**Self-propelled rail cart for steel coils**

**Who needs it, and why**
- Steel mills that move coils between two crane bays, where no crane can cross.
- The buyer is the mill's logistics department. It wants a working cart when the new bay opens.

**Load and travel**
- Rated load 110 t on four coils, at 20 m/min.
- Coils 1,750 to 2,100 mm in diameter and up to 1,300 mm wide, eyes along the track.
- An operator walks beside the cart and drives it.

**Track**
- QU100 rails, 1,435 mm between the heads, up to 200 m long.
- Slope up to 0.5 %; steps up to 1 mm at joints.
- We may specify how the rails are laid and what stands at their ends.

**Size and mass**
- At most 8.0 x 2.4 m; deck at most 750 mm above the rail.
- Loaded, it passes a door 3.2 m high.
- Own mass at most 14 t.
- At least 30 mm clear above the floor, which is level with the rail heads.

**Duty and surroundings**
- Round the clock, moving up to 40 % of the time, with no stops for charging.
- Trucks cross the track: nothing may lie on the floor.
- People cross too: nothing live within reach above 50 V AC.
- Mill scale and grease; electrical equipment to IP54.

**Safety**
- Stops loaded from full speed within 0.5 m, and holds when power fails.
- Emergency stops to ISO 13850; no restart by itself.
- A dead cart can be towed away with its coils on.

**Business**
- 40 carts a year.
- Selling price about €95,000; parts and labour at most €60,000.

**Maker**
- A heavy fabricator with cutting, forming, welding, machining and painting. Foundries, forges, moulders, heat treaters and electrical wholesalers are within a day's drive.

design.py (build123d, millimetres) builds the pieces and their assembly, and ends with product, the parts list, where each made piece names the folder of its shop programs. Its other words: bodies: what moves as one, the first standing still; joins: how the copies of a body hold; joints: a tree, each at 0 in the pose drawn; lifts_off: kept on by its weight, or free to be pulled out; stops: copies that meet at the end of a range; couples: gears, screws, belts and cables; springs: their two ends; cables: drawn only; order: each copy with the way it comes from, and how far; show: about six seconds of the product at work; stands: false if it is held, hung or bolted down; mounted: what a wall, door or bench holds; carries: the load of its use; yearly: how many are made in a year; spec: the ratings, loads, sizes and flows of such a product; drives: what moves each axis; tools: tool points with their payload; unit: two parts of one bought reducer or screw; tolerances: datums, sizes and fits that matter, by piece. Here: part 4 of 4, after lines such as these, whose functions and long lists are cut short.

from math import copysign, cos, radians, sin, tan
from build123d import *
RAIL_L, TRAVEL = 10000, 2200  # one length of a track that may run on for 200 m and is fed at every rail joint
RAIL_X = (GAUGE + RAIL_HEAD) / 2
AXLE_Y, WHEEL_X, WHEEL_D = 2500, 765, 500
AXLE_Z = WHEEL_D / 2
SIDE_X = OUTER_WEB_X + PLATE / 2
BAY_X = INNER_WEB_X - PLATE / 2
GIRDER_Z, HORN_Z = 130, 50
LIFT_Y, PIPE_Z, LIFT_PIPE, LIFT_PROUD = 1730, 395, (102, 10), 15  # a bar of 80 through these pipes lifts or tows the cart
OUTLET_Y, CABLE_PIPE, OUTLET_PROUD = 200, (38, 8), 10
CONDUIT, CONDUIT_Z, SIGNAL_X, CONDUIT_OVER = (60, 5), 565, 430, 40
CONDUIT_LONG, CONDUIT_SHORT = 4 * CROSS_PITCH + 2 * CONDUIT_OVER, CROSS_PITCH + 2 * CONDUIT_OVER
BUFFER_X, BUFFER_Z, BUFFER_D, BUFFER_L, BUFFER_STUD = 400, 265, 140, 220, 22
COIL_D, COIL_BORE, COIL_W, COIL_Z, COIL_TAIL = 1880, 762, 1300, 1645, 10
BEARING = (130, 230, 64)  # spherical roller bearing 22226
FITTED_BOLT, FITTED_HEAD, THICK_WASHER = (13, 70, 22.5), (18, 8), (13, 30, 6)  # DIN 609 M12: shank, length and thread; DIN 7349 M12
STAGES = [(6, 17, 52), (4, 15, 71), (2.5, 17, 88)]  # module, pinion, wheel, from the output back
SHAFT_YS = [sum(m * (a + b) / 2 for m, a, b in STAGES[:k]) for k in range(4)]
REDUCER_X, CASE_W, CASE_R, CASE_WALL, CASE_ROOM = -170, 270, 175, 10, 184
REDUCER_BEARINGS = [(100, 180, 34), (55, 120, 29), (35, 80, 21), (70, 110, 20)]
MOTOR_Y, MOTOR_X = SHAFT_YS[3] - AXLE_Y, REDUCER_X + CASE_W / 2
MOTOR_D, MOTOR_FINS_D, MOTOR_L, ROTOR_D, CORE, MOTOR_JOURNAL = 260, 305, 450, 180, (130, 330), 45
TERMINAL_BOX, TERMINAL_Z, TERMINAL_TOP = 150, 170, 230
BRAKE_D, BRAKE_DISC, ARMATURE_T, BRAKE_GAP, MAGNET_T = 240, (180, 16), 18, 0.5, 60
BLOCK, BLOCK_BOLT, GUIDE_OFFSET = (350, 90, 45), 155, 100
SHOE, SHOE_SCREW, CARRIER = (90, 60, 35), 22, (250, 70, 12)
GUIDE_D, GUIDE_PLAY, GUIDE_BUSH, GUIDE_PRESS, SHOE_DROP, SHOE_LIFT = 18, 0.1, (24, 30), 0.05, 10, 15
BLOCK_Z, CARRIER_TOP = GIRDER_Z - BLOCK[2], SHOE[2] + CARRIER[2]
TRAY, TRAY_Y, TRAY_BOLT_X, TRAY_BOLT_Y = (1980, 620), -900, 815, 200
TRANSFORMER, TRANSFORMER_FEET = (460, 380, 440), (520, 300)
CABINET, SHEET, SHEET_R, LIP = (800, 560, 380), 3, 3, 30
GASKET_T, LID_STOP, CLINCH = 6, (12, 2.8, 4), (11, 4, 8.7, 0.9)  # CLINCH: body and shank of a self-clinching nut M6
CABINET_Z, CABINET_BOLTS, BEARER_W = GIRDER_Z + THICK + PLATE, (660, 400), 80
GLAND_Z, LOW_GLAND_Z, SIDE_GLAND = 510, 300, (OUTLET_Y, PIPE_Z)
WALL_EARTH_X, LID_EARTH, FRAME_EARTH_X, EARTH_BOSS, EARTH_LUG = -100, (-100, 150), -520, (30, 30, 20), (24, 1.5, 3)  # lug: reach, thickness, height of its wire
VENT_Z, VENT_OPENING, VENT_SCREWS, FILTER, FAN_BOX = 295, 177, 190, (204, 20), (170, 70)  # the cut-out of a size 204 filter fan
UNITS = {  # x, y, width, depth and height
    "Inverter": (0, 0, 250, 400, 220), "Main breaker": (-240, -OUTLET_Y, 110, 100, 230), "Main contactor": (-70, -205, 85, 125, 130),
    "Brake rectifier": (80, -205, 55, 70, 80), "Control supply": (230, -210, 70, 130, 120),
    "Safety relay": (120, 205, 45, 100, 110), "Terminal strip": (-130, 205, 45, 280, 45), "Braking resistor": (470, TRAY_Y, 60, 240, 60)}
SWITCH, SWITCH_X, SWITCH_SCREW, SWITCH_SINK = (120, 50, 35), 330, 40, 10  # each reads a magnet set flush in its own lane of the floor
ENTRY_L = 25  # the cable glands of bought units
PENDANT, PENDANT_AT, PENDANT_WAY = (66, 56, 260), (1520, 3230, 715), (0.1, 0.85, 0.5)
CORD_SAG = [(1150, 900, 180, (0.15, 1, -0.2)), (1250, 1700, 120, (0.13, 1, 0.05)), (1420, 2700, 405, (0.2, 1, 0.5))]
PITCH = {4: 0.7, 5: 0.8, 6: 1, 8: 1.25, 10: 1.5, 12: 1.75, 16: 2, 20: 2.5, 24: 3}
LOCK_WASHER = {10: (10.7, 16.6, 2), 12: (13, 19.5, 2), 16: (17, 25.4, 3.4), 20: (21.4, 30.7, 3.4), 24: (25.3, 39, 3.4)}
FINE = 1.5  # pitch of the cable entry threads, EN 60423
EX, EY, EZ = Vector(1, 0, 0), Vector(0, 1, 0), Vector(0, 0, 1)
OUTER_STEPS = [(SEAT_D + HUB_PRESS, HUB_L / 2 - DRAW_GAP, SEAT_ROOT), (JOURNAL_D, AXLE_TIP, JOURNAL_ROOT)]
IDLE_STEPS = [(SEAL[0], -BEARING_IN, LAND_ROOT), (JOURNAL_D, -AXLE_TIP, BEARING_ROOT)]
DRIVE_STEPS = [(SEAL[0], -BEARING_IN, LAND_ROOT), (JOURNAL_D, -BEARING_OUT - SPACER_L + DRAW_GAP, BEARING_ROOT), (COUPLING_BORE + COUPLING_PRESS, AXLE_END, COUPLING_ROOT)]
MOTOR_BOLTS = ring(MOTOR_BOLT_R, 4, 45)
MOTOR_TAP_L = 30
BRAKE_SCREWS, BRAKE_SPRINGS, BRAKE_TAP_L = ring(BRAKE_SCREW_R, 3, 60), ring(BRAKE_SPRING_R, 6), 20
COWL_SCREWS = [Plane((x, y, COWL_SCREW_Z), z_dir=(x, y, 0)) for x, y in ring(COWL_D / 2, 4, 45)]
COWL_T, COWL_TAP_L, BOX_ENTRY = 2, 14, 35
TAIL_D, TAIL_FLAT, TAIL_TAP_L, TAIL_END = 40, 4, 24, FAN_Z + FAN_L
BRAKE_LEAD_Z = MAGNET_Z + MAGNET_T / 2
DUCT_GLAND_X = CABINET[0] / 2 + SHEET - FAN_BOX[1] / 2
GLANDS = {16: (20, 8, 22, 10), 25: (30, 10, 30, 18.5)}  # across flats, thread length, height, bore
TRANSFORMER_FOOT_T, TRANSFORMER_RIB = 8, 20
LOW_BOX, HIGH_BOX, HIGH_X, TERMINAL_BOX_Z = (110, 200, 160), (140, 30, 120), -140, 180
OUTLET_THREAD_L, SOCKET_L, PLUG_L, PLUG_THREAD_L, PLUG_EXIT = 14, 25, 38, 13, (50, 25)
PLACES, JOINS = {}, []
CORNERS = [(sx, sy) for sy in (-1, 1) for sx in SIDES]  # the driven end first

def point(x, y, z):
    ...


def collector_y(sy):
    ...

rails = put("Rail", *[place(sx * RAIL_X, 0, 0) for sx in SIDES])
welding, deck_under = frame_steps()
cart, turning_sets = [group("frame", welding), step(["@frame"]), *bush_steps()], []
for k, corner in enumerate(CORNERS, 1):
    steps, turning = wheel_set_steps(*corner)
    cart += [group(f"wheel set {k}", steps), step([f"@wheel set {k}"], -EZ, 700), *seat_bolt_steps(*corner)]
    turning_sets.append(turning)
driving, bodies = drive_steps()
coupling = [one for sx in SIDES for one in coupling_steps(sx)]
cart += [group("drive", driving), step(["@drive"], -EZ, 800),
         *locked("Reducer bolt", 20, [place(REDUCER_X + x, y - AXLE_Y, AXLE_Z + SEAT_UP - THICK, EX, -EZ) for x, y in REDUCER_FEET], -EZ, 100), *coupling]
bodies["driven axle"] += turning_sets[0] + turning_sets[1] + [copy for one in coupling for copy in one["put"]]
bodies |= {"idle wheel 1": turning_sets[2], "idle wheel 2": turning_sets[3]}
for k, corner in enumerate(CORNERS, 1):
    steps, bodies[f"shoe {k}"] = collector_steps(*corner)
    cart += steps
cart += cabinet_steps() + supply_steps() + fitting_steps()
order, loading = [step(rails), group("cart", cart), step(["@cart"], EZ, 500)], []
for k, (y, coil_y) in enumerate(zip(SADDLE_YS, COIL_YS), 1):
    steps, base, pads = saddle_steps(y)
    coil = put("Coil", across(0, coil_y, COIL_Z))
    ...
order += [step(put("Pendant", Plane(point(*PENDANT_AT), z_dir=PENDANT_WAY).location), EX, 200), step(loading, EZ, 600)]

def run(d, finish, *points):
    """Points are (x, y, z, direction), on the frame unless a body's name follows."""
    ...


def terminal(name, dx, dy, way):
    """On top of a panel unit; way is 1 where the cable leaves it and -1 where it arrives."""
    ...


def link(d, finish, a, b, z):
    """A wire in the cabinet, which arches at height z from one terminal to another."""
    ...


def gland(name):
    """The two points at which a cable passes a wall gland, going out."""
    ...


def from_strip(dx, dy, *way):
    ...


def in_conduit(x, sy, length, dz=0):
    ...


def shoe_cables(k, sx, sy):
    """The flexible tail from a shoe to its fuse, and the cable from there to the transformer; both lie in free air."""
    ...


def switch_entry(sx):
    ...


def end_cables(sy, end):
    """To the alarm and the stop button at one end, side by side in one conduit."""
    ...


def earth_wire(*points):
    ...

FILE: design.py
# Supply rails. The inverter's rectifier draws single phase at a power factor of 0.75; the transformer's leakage of 3.5% serves as its line choke.
#   Rated: 11 kW / 0.88 / 0.97 + 0.3 kW = 13.2 kW, 18.5 kVA. Peak, 1.8 times the pull at full speed, for two seconds: 23.5 kW, 33 kVA.
#   Track, no part of the cart: the steel rails lose 0.5 + j0.7 milliohm a metre, so they are fed every 10 m and at both ends from a close-laid copper feeder,
#     2 x 300 mm2 a pole. No feed point is over 30 m from a station (36 V, 50 kVA, 800 A fuses). End stops and magnets belong to the track too.
#   36 V AC, 520 A, 930 A peak: from the two rails through four shoes, each with a 630 A fuse and a 240 mm2 cable (690 A), to the transformer.
#     Either shoe of a rail carries all of it alone: 83% of its fuse's rating, and 148% for two seconds, which a slow fuse bears for many minutes.
#   480 V AC single phase, 39 A, 70 A peak: transformer 31.5 kVA (66 A), main breaker 63 A, main contactor 95 A, inverter; 2 x 16 mm2 and earth.
#     The winding is 26% over the motor's 380 V, which makes up for the drop; its lower taps suit a short track.
#     The inverter's DC link has 680 V idle, and 605 V at rated load by a station. At the worst place on the track it has 538 V, which gives the motor
#     its 380 V, and 450 V at the least on starting; it trips under 380 V, and its chopper starts at 780 V.
#     The breaker trips on overcurrent only, and is worked from the left girder.
#     One end of this winding is bonded to the frame, which is insulated from the rails. Frame, cabinet and lid each have a 16 mm2 wire to the earth
#     terminals; motor, resistor and transformer a core of their cable.
#   24 V DC, 5 A: the control supply, fed behind the breaker and ahead of the contactor; it serves the safety relay, the pendant, switches, alarms and fan.
# Loads and inputs
#   Motor, 11 kW, 24 A, 49 A peak: inverter 37 kW, set to 380 V, which on one phase gives half its 75 A: 37 A, and 56 A for a minute; 4 x 6 mm2.
#     The braking resistor hangs on the inverter's chopper; 3 x 2.5 mm2.
#   Thermal cut-out of that resistor, 24 V: in series with the first channel of the stop buttons, so that a shorted chopper drops the main contactor; 2 x 1 mm2, silicone.
#   Brake, 205 V DC, 0.5 A: brake rectifier, fed behind the main contactor and switched by the inverter's brake relay; 2 x 1.5 mm2.
#   Pendant, 12 x 1 mm2: forward, reverse and slow go to the inverter's inputs, each direction through its own latching limit switch;
#     their common, the stop's two channels and the start button take seven more cores.
#   Stop buttons on the pendant and at both ends: in series on the safety relay, which drops the main contactor, so the motor is cut and the brake falls in.
#   Start and reset: to the safety relay's reset input, through the contactor's mirror contact and the rest contacts of forward and reverse.
#     Only this button picks the contactor up, after a stop or dead rails, and it starts no travel.
#   Alarms, 24 V, 1 A each: the inverter's run relay. Cabinet fan, 24 V, 0.8 A: always on. There is no encoder.
# Heat: the inverter and the rest lose about 400 W at rated load. The fan gives 70 m3/h through both mats; the duct leads that along the inverter's fins,
#   which have 133 mm free ahead and 200 behind, straight on to the exit filter, 17 K warmer.
BOX_X, BOX_Y = MOTOR_X + TERMINAL_Z, MOTOR_Y + TERMINAL_TOP
RESISTOR_X, RESISTOR_TOP = UNITS["Braking resistor"][0], GIRDER_Z + UNITS["Braking resistor"][4]
cables = [
    *[cable for k, corner in enumerate(CORNERS, 1) for cable in shoe_cables(k, *corner)],
    run(18, "black rubber", terminal("Main breaker", -30, 10, 1), *gland("supply"), (-210, -480, 410, (0.4, -0.6, -0.7)),
        (HIGH_X, TRAY_Y + TRANSFORMER[1] / 2 - TRANSFORMER_RIB + HIGH_BOX[1] + ENTRY_L, GIRDER_Z + TERMINAL_BOX_Z, -EY)),
    link(14, "black plastic", ("Main breaker", 25, 0), ("Main contactor", -30, 5), 495),
    link(14, "black plastic", ("Main contactor", 40, 5), ("Inverter", -30, -80), 485),
    link(5, "black plastic", ("Main breaker", 30, -35), ("Control supply", -45, -25), 460),
    link(5, "black plastic", ("Main contactor", 40, -20), ("Brake rectifier", -20, -20), 370),
    link(5, "blue plastic", ("Control supply", 45, 20), ("Terminal strip", 120, -12), 470),
    link(6, "blue plastic", ("Terminal strip", 120, 12), ("Safety relay", -35, 12), 345),
    link(5, "blue plastic", ("Safety relay", -35, -12), ("Main contactor", -45, 32), 455),
    link(8, "blue plastic", ("Terminal strip", 40, -12), ("Inverter", -90, 90), 470),
    link(5, "blue plastic", ("Inverter", 100, -100), ("Brake rectifier", 20, 18), 455),
    run(5, "blue plastic", *from_strip(100, -12, (-30, 193, 450, EZ), (20, 175, 500, (1, -0.5, 0)), (DUCT_GLAND_X - 35, 20, 500, (1, -0.5, 0))),
        (DUCT_GLAND_X, 0, 460, -EZ), (DUCT_GLAND_X, 0, VENT_Z + FAN_BOX[0] / 2, -EZ)),
    run(18, "black rubber", terminal("Inverter", 150, -90, 1), (190, -170, GLAND_Z, (0.6, -1, 0)), *gland("motor"), *in_conduit(SIGNAL_X, -1, CONDUIT_SHORT, -10),
        (300, -1520, 400, (-0.5, -1, -0.8)), (BOX_X + BOX_ENTRY, BOX_Y + ENTRY_L, AXLE_Z, -EY)),
    run(9, "black rubber", terminal("Brake rectifier", 20, -5, 1), (100, -210, 455, EZ), *gland("brake"), (300, -450, 577, (1, -0.6, 0.1)),
        *in_conduit(SIGNAL_X, -1, CONDUIT_SHORT, 12), (250, -1520, 420, (-0.6, -1, -0.8)), (BOX_X - BOX_ENTRY, BOX_Y + ENTRY_L, AXLE_Z, -EY)),
    run(7, "black rubber", (BOX_X + TERMINAL_BOX / 2 - 5, BOX_Y - 30, AXLE_Z, EX), (MOTOR_X + BRAKE_LEAD_Z - 40, BOX_Y - 20, AXLE_Z, EX),
        (MOTOR_X + BRAKE_LEAD_Z, BOX_Y - 60, AXLE_Z, -EY), (MOTOR_X + BRAKE_LEAD_Z, MOTOR_Y + BRAKE_D / 2, AXLE_Z, -EY)),
    run(10, "black rubber", terminal("Inverter", 40, -90, 1), (40, -180, GLAND_Z, -EY), *gland("resistor"), (280, -500, 410, (1, -0.8, -0.3)), (440, -700, 350, (0.4, -1, -0.5)),
        (RESISTOR_X, TRAY_Y + 90, RESISTOR_TOP, -EZ)),
    run(7, "black rubber", *from_strip(0, -12, (-130, 193, 460, EZ), (-125, 140, GLAND_Z, (0.2, -1, 0))), *gland("cut-out"), (230, -505, 405, (1, -0.8, -0.3)),
        (420, -730, 355, (0.5, -1, -0.4)), (RESISTOR_X, TRAY_Y + 50, RESISTOR_TOP, -EZ)),
    *end_cables(-1, "near"), *end_cables(1, "far"),
    run(7, "grey plastic", *from_strip(-20, -12, (-150, 193, 460, EZ), (-152, 140, GLAND_Z, -EY)), *gland("right limit"), (0, -430, 330, (1, -0.2, -1)),
        (SWITCH_X - 50, -470, 120, (0.6, -0.2, -1)), switch_entry(1)),
    run(7, "grey plastic", *from_strip(-120, -12, (-290, 150, LOW_GLAND_Z, (-0.5, -1, 0)), (-325, 0, LOW_GLAND_Z, -EY)), *gland("left limit"), (-SWITCH_X, -440, 170, (0, -0.4, -1)), switch_entry(-1)),
    earth_wire(*from_strip(-120, 12, (-305, 195, LOW_GLAND_Z, (-1, -0.6, 0)), (-370, 80, LOW_GLAND_Z, -EY)), *gland("earth"), (-445, -370, 260, (-1, 0, -0.4)),
               (FRAME_EARTH_X, -300, 215, (0, 1, -0.3)), (FRAME_EARTH_X, -CABINET_BOLTS[1] / 2 - EARTH_LUG[0], CABINET_Z + EARTH_BOSS[2] + EARTH_LUG[2], EY)),
    earth_wire(*from_strip(20, 12), (WALL_EARTH_X, CABINET[1] / 2 - SHEET - EARTH_LUG[2] - 1, GLAND_Z - EARTH_LUG[0], EZ)),
    earth_wire(*from_strip(-40, 12, (-190, 225, 470, EZ), (-130, 235, 535, EX), (-60, 235, 540, EX), (-5, 190, 552, -EY)),
               (LID_EARTH[0] + EARTH_LUG[0], LID_EARTH[1], CABINET_Z + CABINET[2] + LID_STOP[2] - EARTH_LUG[2] - 1, -EX)),  # long enough to stand the lid on the deck
    run(14, "grey plastic", *from_strip(60, -10, (-70, 195, 320, EZ), (5, 235, PIPE_Z, (1, 0.2, 0))),
        *[(x, OUTLET_Y, PIPE_Z, EX) for x in (CABINET[0] / 2 - 15, CABINET[0] / 2 + 40, BAY_X - 2 * OUTLET_PROUD, SIDE_X + OUTLET_PROUD - OUTLET_THREAD_L)]),
    run(14, "orange rubber", (SIDE_X + OUTLET_PROUD + SOCKET_L - PLUG_THREAD_L + PLUG_EXIT[1], OUTLET_Y + PLUG_EXIT[0], PIPE_Z, EY),
        *CORD_SAG, (*PENDANT_AT, PENDANT_WAY)),
]


# ---------------------------------------------------------------- The product

YELLOW, GREY, BLACK = "#e2b400 paint", "#80857c paint", "#26282a paint"
S355, S235, ALLOY, C45 = "structural steel S355", "mild steel S235", "alloy steel 42CrMo4", "steel C45"
# The reducer takes 7.7 kN m at rated pull (service factor 1.5), 11.2 when the brake falls in and 13.8 on starting; each coupling takes half.
# Its twelve bolts are drawn to 30 kN each (60 N m), which is 71 MPa on the laminate collars and holds 8.3 kN m by friction of 0.2; their shanks back that up.
REDUCER = "three-stage helical reducer gearbox, 74.9:1, 12 kN m rated, 24 kN m peak, double output shaft 100 t6"
MOTOR = "mill-duty motor 160 B5, six poles, 11 kW 380 V 24 A 960 rpm IP65, wound for an inverter"
BRAKE = "spring-applied motor brake IP54 150 N m 205 V DC 100 W with self-resetting hand release, not lockable"
COUPLING = "flanged all-steel crowned gear coupling, size 3, bore 100 H7, 10 kN m rated, insulated"
BREAKER = "circuit breaker 63 A 500 V, two poles, isolating, with padlockable rotary handle IP65 for a 10 square"
BUSHING = "sealed shaft bushing IP65, M25x1.5, for a shaft of 14, with O-ring 14 x 2"
ROLLER_BEARING = "spherical roller bearing 22226, 130 x 230 x 64"


def made(material, finish, *names):
    return {name: {"folder": name.lower().replace(" ", "_").replace("-", "_"), "material": material, "finish": finish} for name in names}


def bought(name, material, finish, grams, *threads):
    return {"bought": name, "material": material, "finish": finish, "grams": grams} | ({"threads": list(threads)} if threads else {})


def thread(male, d, start, end, pitch=None):
    return {"male": male, "d": d, "pitch": pitch or PITCH[d], "from": list(start), "to": list(end)}


def case_threads(side):
    return [thread(False, 16, (SHAFT_YS[3] + x, y, CASE_W / 2), (SHAFT_YS[3] + x, y, CASE_W / 2 - MOTOR_TAP_L)) for x, y in MOTOR_BOLTS if y * side > 0]


def seat_bands(steps):
    """An axle's seats are drawn at the middle of their bands: r6 for the wheel, m6 for the bearings and t6 for the coupling."""
    return {"features": [{"at": [-d / 2, 0, end - copysign(BEARING[2] / 2, end)], "size": "js6"} for d, end, _ in steps]}


pieces = {
    **made(S355, YELLOW, "Deck middle", "Deck end", "Deck drive end", "Girder web", "Web tip", "Cheek", "Girder flange", "Seat plate", "Nose flange", "Horn", "Diaphragm", "Slot rib",
           "Cross web", "Nose cross web", "Cross flange", "Nose cross flange", "End beam", "Bed plate", "Bed tie", "Bed rib", "Saddle eye"),
    **made(S235, YELLOW, "Edge beam middle", "Edge beam left", "Edge beam right", "Edge beam near stop", "Edge beam far stop", "Strap", "Cable pipe", "Stop pipe",
           "Conduit", "Motor conduit", "Hook", "Hook foot", "Bearer", "Earth boss", "End stop", "Side bar", "Hatch", "Brake hatch", "Tray"),
    **made(S355, BLACK, "Lifting pipe", "Buffer post", "Buffer brace"),
    **made(S235, "#c9c9c2 paint", "Chock"),
    **made(S235, "#3d4a55 paint", "Face plate"),
    **made(S235, GREY, "Saddle base", "Saddle rib", "Saddle cap", "Saddle side"),
    **made("wear steel 450 HB", GREY, "Wear pad"),
    **made(ALLOY, "blackened steel", "Wheel"),
    **made(ALLOY, "steel", "Drive axle", "Idle axle"),
    **made("cast steel", YELLOW, "Housing"),
    **made("ductile iron", YELLOW, "Blind cover", "Seal cover"),
    **made(C45, "steel", "Spacer", "End plate"),
    **made("phenolic laminate", "#6b4020 plastic", "Insulating cup", "Seal liner", "Collector block"),
    **made("stainless steel 303", "stainless steel", "Guide sleeve", "Breaker shaft"),
    **made("copper", "copper", "Shoe carrier"),
    **made("phosphor bronze", "phosphor bronze", "Shoe"),
    **made("spring steel", "blackened steel", "Shoe spring"),
    **made("steel DC01", "#b9bcb8 paint", "Cabinet body", "Cabinet end", "Cabinet lid"),
    **made(S235, "#b9bcb8 paint", "Lid handle"),
    **made(S235, "zinc steel", "Panel", "Stand-off"),
    **made("galvanised steel DX51D", "zinc steel", "Air duct"),
    **made("steel DC01", "steel", "Locating ring"),
    **made("stainless steel 304", "stainless steel", "Switch bracket"),
    **made("foam", "black rubber", "Lid gasket"),
    "Rail": bought("crane rail QU100, 10 m, laid on insulating pads", C45, "blackened steel", 89 * RAIL_L),
    "Coil": {"bought": "hot-rolled steel coil, 24 t", "material": S235, "finish": "#45484a paint", "prop": True},
    "Bearing outer": bought(ROLLER_BEARING, "bearing steel 100Cr6", "steel", 4000),
    "Bearing inner": bought(ROLLER_BEARING, "bearing steel 100Cr6", "steel", 7000),
    "Lip seal": bought("lip seal DIN 3760 150 x 180 x 15", "rubber NBR", "black rubber", 170),
    "Grease nipple": bought("grease nipple DIN 71412 M10x1", C45, "zinc steel", 7, thread(True, 10, (0, 0, 0), (0, 0, -6), 1)),
    "Wheel key": bought("key DIN 6885 A 40 x 22 x 130", C45, "steel", 840),
    "Coupling key": bought("key DIN 6885 A 28 x 16 x 80", C45, "steel", 260),
    "Motor key": bought("key DIN 6885 A 12 x 8 x 90", C45, "steel", 66),
    "Buffer": bought("rubber crane buffer 140 x 220 with stud M16", "rubber NR", "black rubber", 4200, thread(True, 16, (0, 0, 0), (0, 0, -BUFFER_STUD))),
    "Coupling hub": bought(COUPLING, C45, "blackened steel", 9000),
    "Coupling sleeve": bought(COUPLING, C45, "blackened steel", 7400),
    "Coupling insulator": bought(COUPLING, "phenolic laminate", "#6b4020 plastic", 330),
    "Coupling bush": bought(COUPLING, "phenolic laminate", "#6b4020 plastic", 7),
    "Coupling bolt": bought("fitted bolt DIN 609 M12 x 70, 8.8, shank 13 k6", "bolt steel 23MnB4", "blackened steel", 87,
                            thread(True, 12, (0, 0, FITTED_BOLT[2] - FITTED_BOLT[1]), (0, 0, -FITTED_BOLT[1]))),
    "Coupling washer": bought("thick washer DIN 7349 M12, 13 x 30 x 6", C45, "zinc steel", 27),
    "Reducer case": bought(REDUCER, "cast iron", BLACK, 70000, *case_threads(1)),
    "Reducer sump": bought(REDUCER, "cast iron", BLACK, 62000, *case_threads(-1)),
    **{f"Reducer bearing {d}": bought(REDUCER, "bearing steel 100Cr6", "steel", grams) for (d, _, _), grams in zip(REDUCER_BEARINGS, (3700, 1600, 520, 600))},
    **{name: bought(REDUCER, "case-hardening steel 16MnCr5", "blackened steel", grams) for name, grams in
       (("Reducer output", 109000), ("Reducer shaft 3", 37500), ("Reducer shaft 2", 15000), ("Reducer input", 4200))},
    "Motor stator": bought(MOTOR, "cast iron", BLACK, 98000, *[thread(False, 10, (x, y, MOTOR_L), (x, y, MOTOR_L - BRAKE_TAP_L)) for x, y in BRAKE_SCREWS],
                           *[thread(False, 6, s.offset(-COWL_T).origin, s.offset(-COWL_T - COWL_TAP_L).origin) for s in COWL_SCREWS]),
    "Motor rotor": bought(MOTOR, C45, "steel", 42000, thread(False, 12, (0, 0, TAIL_END), (0, 0, TAIL_END - TAIL_TAP_L))),
    "Fan washer": bought("washer ISO 7094 M12", S235, "zinc steel", 43),
    "Motor fan": bought("motor fan 250, frame 160", "PP", "black plastic", 400),
    "Motor cowl": bought("half of a split motor fan cowl, frame 160, long for a brake", "steel DC01", BLACK, 2050),
    **{name: bought(BRAKE, C45, finish, grams) for name, finish, grams in (("Brake disc", "#50483c plastic", 1600), ("Brake armature", "steel", 5600),
                                                                          ("Brake magnet", BLACK, 17000), ("Brake release", "zinc steel", 750),
                                                                          ("Brake sleeve", "zinc steel", 40), ("Brake spring", "blackened steel", 20))},
    "Conduit bush": bought("barbed conduit bush for a 50 mm bore", "rubber EPDM", "black rubber", 11),
    "Pipe bush": bought("barbed conduit bush for a 22 mm bore", "rubber EPDM", "black rubber", 6),
    "Guide bush": bought("graphite-plugged bronze bush ISO 4379 18 x 24 x 30", "phosphor bronze", "phosphor bronze", 52),
    "Fuse holder": bought("in-line fuse holder IP67 with slow bolt-down fuse 630 A 80 V and blown-fuse indicator", "PBT-GF30 V0", "black plastic", 850),
    "Earth lug": bought("cable lug 16 mm2 M6", "copper", "tin", 4),
    "Lid stop": bought("spacer sleeve 12 x 6.4 x 4", S235, "zinc steel", 3),
    **{f"Lock washer M{d}": bought(f"wedge-locking washer pair M{d}", C45, "zinc steel", grams) for d, grams in zip(LOCK_WASHER, (2, 3, 7, 9, 18))},
    "Cable lug": bought("cable lug 240 mm2 M10", "copper", "tin", 150),
    "Transformer": bought("resin-encapsulated step-up transformer IP54, 31.5 kVA, 36 V 875 A to 480 V 66 A, with taps for 440 and 460 V", "electrical steel M400-50A", "#3a3a34 paint", 270000),
    "Inverter": bought("inverter 37 kW 380 to 480 V 75 A (37 A on one phase) with brake chopper, force-cooled, for upright or level mounting", "PC-ABS V0", "dark grey plastic", 18000),
    "Main breaker": bought(BREAKER, "PA6 V0", "light grey plastic", 2400),
    "Shaft bushing": bought(BUSHING, "brass C360", "nickel", 110, thread(True, 25, (0, 0, 0), (0, 0, -GLANDS[25][1]), FINE)),
    "Shaft O-ring": bought(BUSHING, "rubber NBR", "black rubber", 0.2),
    "Breaker handle": bought(BREAKER, "PA6 V0", "black plastic", 150, thread(True, 25, (0, 0, 0), (0, 0, -OUTLET_THREAD_L), FINE)),
    "Main contactor": bought("contactor 95 A 690 V with mirror contact, coil 24 V", "PA6 V0", "light grey plastic", 1600),
    "Brake rectifier": bought("brake rectifier with contactor, 480 V to 205 V DC 2 A, fused", "PA6 V0", "dark grey plastic", 400),
    "Control supply": bought("wide-range power supply 200 to 550 V to 24 V DC 5 A, fused", "aluminium 5052-H32", "aluminium", 900),
    "Safety relay": bought("safety relay 24 V, two channels, with monitored manual reset", "PA6 V0", "yellow plastic", 300),
    "Terminal strip": bought("terminal strip, 32 ways with earth terminals", "PA6 V0", "grey plastic", 600),
    "Braking resistor": bought("braking resistor IP65 32 ohm 500 W with thermal cut-out", "aluminium 6063-T6", "aluminium", 1500),
    "Cabinet fan": bought("filter fan IP54 204 x 204, 24 V 19 W, 105 m3/h, with louvres and filter mat", "PC-ABS V0", "light grey plastic", 900),
    "Exit filter": bought("exit filter IP54 204 x 204 with louvres and filter mat", "PC-ABS V0", "light grey plastic", 350),
    **{f"Gland M{d}": bought(f"cable gland M{d}x1.5", "brass C360", "nickel", 2 * d, thread(True, d, (0, 0, 0), (0, 0, -GLANDS[d][1]), FINE)) for d in GLANDS},
    **{f"Lock nut M{d}": bought(f"gland lock nut M{d}x1.5", "brass C360", "nickel", d // 3, thread(False, d, (0, 0, 0), (0, 0, 4), FINE)) for d in GLANDS},
    "Alarm": bought("sound and light alarm IP54 24 V 20 W 115 dB with wire guard", "PC", "red plastic", 1800),
    "Limit switch": bought("latching magnetic travel limit switch 24 V IP67, range 50 mm", "PBT-GF30", "black plastic", 350),
    "Socket": bought("control socket 12 poles 24 V, M25x1.5, IP54 with its plug", "zinc", YELLOW, 150, thread(True, 25, (0, 0, 0), (0, 0, -OUTLET_THREAD_L), FINE),
                     thread(True, 36, (0, 0, SOCKET_L), (0, 0, SOCKET_L - PLUG_THREAD_L), FINE)),
    "Plug": bought("keyed angle plug 12 poles 24 V with strain relief, IP54 in its socket", "zinc", YELLOW, 200, thread(False, 36, (0, 0, 0), (0, 0, PLUG_THREAD_L), FINE)),
    "Stop button": bought("emergency stop button IP54 with screw-in base, 24 V, M25x1.5", "PC", "red plastic", 250, thread(True, 25, (0, 0, 0), (0, 0, -OUTLET_THREAD_L), FINE)),
    "Pendant": bought("pendant control 24 V IP65: emergency stop, start and reset, forward, reverse, slow", "ABS", "#e8a020 plastic", 600),
    **{name: {"bought": size} for name, size in {
        "Seat bolt": "ISO4017 M24x65", "Dowel": "ISO2338 20x50", "Cover bolt": "ISO4017 M10x30", "End plate bolt": "ISO4017 M12x35",
        "Reducer bolt": "ISO4017 M20x60", "Motor bolt": "ISO4017 M16x45", "Brake screw": "ISO4762 M10x110", "Cowl screw": "ISO4017 M6x12",
        "Pad screw": "ISO10642 M12x40", "Shoe screw": "ISO4762 M10x30", "Collector washer": "ISO7089 M12", "Guide bolt": "ISO4017 M12x90",
        "Block bolt": "ISO4017 M12x70", "Fan screw": "ISO4762 M4x30", "Unit screw": "ISO4762 M5x10", "Cabinet bolt": "ISO4017 M10x40",
        "Lid screw": "ISO4762 M6x16", "Transformer bolt": "ISO4017 M12x25", "Tray bolt": "ISO4017 M16x45", "Hatch screw": "ISO10642 M8x25",
        "Face bolt": "ISO4017 M8x20", "Alarm screw": "ISO4762 M6x16", "Switch screw": "ISO4762 M6x35", "Fan bolt": "ISO4017 M12x20",
        "Coupling nut": "ISO7040 M12", "Holder bolt": "ISO4017 M8x20", "Bracket bolt": "ISO4017 M8x20",
        "Bracket washer": "ISO7089 M8", "Earth screw": "ISO4762 M6x10", "Fan nut": "ISO10511 M4", "Clinch nut": "CLINCH M6"}.items()},
}

moving = {copy for copies in bodies.values() for copy in copies}
everything = [f"{name}-{k + 1}" for name, places in PLACES.items() for k in range(len(places))]
HINGES = {"driven axle": (0, -AXLE_Y), "shaft 3": (REDUCER_X, SHAFT_YS[1] - AXLE_Y), "shaft 2": (REDUCER_X, SHAFT_YS[2] - AXLE_Y), "rotor": (MOTOR_X, MOTOR_Y),
          "idle wheel 1": (WHEEL_X, AXLE_Y), "idle wheel 2": (-WHEEL_X, AXLE_Y)}
PAYLOAD, OWN_MASS = 110000, 12500

product = {
    "name": "Rail transfer cart for steel coils",
    "yearly": 40,
    "pieces": pieces,
    "bodies": {"track": rails, "frame": [c for c in everything if c not in moving and c not in rails], **bodies},
    "joins": JOINS,
    "joints": [
        # The cart rolls as far as the mill's track runs; here the range ends with the two rails drawn
        {"name": "travel", "type": "slide", "on": "track", "moves": "frame", "at": point(0, 0, 0), "axis": [0, 1, 0], "range": [-TRAVEL, TRAVEL], "lifts_off": True},
        *[{"name": name, "type": "hinge", "on": "frame", "moves": name, "at": point(x, y, AXLE_Z), "axis": [1, 0, 0]} for name, (x, y) in HINGES.items()],
        # A shoe also follows wear and dips by SHOE_DROP, down to its washers; on the level rail drawn here it cannot
        *[{"name": f"shoe {k}", "type": "slide", "on": "frame", "moves": f"shoe {k}", "at": point(sx * RAIL_X, collector_y(sy), SHOE[2]), "axis": [0, 0, 1], "range": [0, SHOE_LIFT]}
          for k, (sx, sy) in enumerate(CORNERS, 1)]],
    "stops": [stop for k in range(1, 5) for stop in ({"joint": f"shoe {k}", "at": 0, "between": [f"Shoe-{k}", rails[(k - 1) % 2]]},
                                                     {"joint": f"shoe {k}", "at": SHOE_LIFT, "between": [f"Guide bush-{2 * k}", f"Guide sleeve-{2 * k}"]})],
    "couples": [
        *[{"follows": name, "drive": "travel", "between": [wheel, rail], "friction": True}
          for name, wheel, rail in (("driven axle", "Wheel-1", rails[0]), ("idle wheel 1", "Wheel-3", rails[0]), ("idle wheel 2", "Wheel-4", rails[1]))],
        *[{"follows": fast, "drive": slow, "ratio": -wheel / pinion, "between": between, "unit": True} for (_, pinion, wheel), fast, slow, between in zip(
            STAGES, ("shaft 3", "shaft 2", "rotor"), ("driven axle", "shaft 3", "shaft 2"),
            (["Reducer shaft 3-1", "Reducer output-1"], ["Reducer shaft 2-1", "Reducer shaft 3-1"], ["Reducer input-1", "Reducer shaft 2-1"]))]],
    "springs": [{"copy": f"Shoe spring-{2 * k - 1 + n}", "from": ["frame", point(sx * RAIL_X, collector_y(sy) + sx * dy, BLOCK_Z)],
                 "to": [f"shoe {k}", point(sx * RAIL_X, collector_y(sy) + sx * dy, CARRIER_TOP)]}
                for k, (sx, sy) in enumerate(CORNERS, 1) for n, dy in enumerate((-GUIDE_OFFSET, GUIDE_OFFSET))],
    # 109 N m x 74.9 x 0.94 on wheels of 500 mm; the inverter gives 1.8 times that for starting
    "drives": [{"joint": "travel", "by": ["Motor stator-1", "Motor rotor-1"], "rated": 30700, "peak": 55000, "speed": 335, "brake": True}],
    "tools": [{"on": "Deck middle-1", "at": point(0, 0, COIL_Z), "payload_kg": PAYLOAD}],
    "carries": [{"on": [f"Wear pad-{2 * k + 1}", f"Wear pad-{2 * k + 2}"], "newtons": round(PAYLOAD * 9.81 / 4)} for k in range(4)],
    "tolerances": {"Drive axle": seat_bands(OUTER_STEPS + DRIVE_STEPS[1:]), "Idle axle": seat_bands(OUTER_STEPS + IDLE_STEPS[1:])},
    "cables": cables,
    "order": order,
    "show": [{"light": True, "seconds": 0.5}, {"move": {"travel": -TRAVEL}, "seconds": 6.6, "steady": True}],
    "stands": False,
    "mounted": rails,
    "spec": {"grams": 1000 * OWN_MASS + 2 * pieces["Rail"]["grams"], "volts": 36, "watts": 13600, "ip": 54},  # the cart and the two rails drawn with it
}
